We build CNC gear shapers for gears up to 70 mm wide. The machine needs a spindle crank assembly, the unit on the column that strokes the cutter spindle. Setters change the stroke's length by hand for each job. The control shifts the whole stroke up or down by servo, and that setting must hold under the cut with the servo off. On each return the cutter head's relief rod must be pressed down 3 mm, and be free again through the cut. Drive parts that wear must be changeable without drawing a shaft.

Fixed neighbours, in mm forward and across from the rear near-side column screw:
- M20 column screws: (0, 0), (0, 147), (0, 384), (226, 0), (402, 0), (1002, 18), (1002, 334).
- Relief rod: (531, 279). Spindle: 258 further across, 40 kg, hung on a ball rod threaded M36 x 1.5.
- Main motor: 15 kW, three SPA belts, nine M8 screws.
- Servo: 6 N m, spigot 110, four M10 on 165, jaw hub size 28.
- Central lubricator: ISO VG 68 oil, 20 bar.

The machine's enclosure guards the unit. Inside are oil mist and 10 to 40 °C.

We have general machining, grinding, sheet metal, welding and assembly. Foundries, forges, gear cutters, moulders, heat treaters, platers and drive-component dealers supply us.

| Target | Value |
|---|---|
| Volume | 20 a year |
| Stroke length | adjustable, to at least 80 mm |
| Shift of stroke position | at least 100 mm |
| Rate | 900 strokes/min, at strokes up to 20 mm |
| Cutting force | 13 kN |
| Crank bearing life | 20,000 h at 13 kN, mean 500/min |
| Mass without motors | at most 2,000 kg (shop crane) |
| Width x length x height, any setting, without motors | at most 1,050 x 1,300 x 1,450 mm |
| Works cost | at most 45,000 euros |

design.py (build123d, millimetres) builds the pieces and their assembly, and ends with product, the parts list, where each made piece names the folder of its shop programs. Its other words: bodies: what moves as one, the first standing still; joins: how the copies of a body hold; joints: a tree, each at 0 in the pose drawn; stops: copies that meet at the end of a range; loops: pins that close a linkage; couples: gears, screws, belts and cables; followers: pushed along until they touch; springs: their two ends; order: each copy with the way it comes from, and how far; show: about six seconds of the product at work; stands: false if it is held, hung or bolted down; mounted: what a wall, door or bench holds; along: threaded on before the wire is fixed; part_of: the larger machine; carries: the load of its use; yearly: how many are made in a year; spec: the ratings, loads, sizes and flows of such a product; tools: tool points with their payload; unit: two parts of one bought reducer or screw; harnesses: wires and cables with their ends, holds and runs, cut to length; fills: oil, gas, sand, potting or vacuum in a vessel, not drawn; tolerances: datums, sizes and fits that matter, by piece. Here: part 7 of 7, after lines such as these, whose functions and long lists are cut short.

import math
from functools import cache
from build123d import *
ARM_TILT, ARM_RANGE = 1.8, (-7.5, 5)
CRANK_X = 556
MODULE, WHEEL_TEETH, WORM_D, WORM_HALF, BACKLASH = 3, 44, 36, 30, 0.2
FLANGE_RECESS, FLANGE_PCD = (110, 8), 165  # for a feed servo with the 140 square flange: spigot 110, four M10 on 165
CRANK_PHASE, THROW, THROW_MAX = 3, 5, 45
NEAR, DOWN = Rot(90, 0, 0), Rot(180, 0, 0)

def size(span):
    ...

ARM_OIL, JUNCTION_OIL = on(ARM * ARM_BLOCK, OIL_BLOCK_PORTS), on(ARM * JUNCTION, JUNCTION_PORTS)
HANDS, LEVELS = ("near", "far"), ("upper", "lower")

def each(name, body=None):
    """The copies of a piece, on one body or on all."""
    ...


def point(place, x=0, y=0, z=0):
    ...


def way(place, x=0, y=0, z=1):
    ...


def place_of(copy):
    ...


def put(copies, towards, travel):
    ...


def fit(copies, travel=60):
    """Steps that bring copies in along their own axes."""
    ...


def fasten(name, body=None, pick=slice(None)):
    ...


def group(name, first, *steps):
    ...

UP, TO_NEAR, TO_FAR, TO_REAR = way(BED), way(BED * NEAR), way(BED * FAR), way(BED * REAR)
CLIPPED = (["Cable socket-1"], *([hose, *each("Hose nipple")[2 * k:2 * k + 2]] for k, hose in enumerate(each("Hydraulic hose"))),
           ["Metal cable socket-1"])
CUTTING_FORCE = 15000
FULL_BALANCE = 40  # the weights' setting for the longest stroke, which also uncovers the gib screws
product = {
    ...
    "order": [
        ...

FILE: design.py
        # trip dogs, switch post and connectors
        *fit(["Upper cam rail-1", "Lower cam rail-1", "Long cam rail-1", "Upright bar-1"]), *fasten("Cam rail screw"),
        *fasten("Bar screw"), *fit(["Index plate-1"]), *fasten("Scale screw", "arm"),
        *(put(nut, way(place_of(nut) * NEAR), 130) for nut in each("Dog nut")), *fit(each("Trip dog")), *fasten("Dog screw"),
        group("post", "Post channel-1", put("Post gusset-1", TO_FAR, 110), put("Post-1", UP, 30), put("Post brace-1", TO_FAR, 50),
              put("Post tube-1", TO_REAR, 30), put(["Limit switch-1", *each("Switch plunger")], TO_REAR, 30),
              *fit(each("Switch washer")), *fasten("Switch screw"), *fit(each("Cable gland"), 12)),
        put("@post", TO_FAR, 80), *fasten("Channel screw"),
        *fit(["Standoff-1", "Nylon clip-1"]),
        *(step for clip, (held, *ends) in zip(each("Clip"), CLIPPED) for step in (
            group(held.lower(), [held, *ends], put(clip, way(place_of(held), z=-1), 100)),
            put(f"@{held.lower()}", way(place_of(clip)), 30))),
        *fasten("Clip screw"), *fasten("Standoff screw"), *fit(each("Cable plug"), 20),
    ],
    "show": [
        {"move": {f"{level} balance": FULL_BALANCE for level in LEVELS}, "seconds": 0.5},
        {"move": {"throw": THROW_MAX - THROW}, "seconds": 1},
        {"move": {"stroke position": -2880}, "seconds": 1.5},
        {"move": {"crank": -1080, "rod": 1080}, "seconds": 3, "steady": True},
        {"move": {"stroke position": 1800}, "seconds": 1.5},
    ],
    "carries": [{"on": ["Connecting rod-1"], "newtons": CUTTING_FORCE, "way": UP}],
    "spec": {
        "size": [911, 1180, 1240],
        "grams": 1668000,
        "volts": 24, "watts": 5,  # encoders and switches only
        "rpm": 1000,  # the crank at short strokes
        "mates": [["Connecting rod-1", "M36x1.5"], ["Motor flange-1", f"PCD {FLANGE_PCD}"], ["Jaw hub-1", "jaw hub 28"],
                  ["Worm shaft-1", "keyed shaft 24"]],
        "work": [{"drive": "stroke position", "by": "motor", "out": "swing", "travel": size(ARM_RANGE), "newtons": 400 * CRANK_X,
                  "rated": 6000 * WHEEL_TEETH * 0.45}],  # 6 N m servo, worm at 45%; it lifts the spindle between cuts
        "loads": [{"joint": "crank", "newton_metres": CUTTING_FORCE * THROW_MAX / 1000}, {"in": "Oil pipe-1", "bar": 20}],
        "flows": [{"of": "oil", "bar": 20, "in": point(ARM_OIL[2], z=5), "out": point(JUNCTION_OIL[1], z=5), "bore": 3}],
    },
}
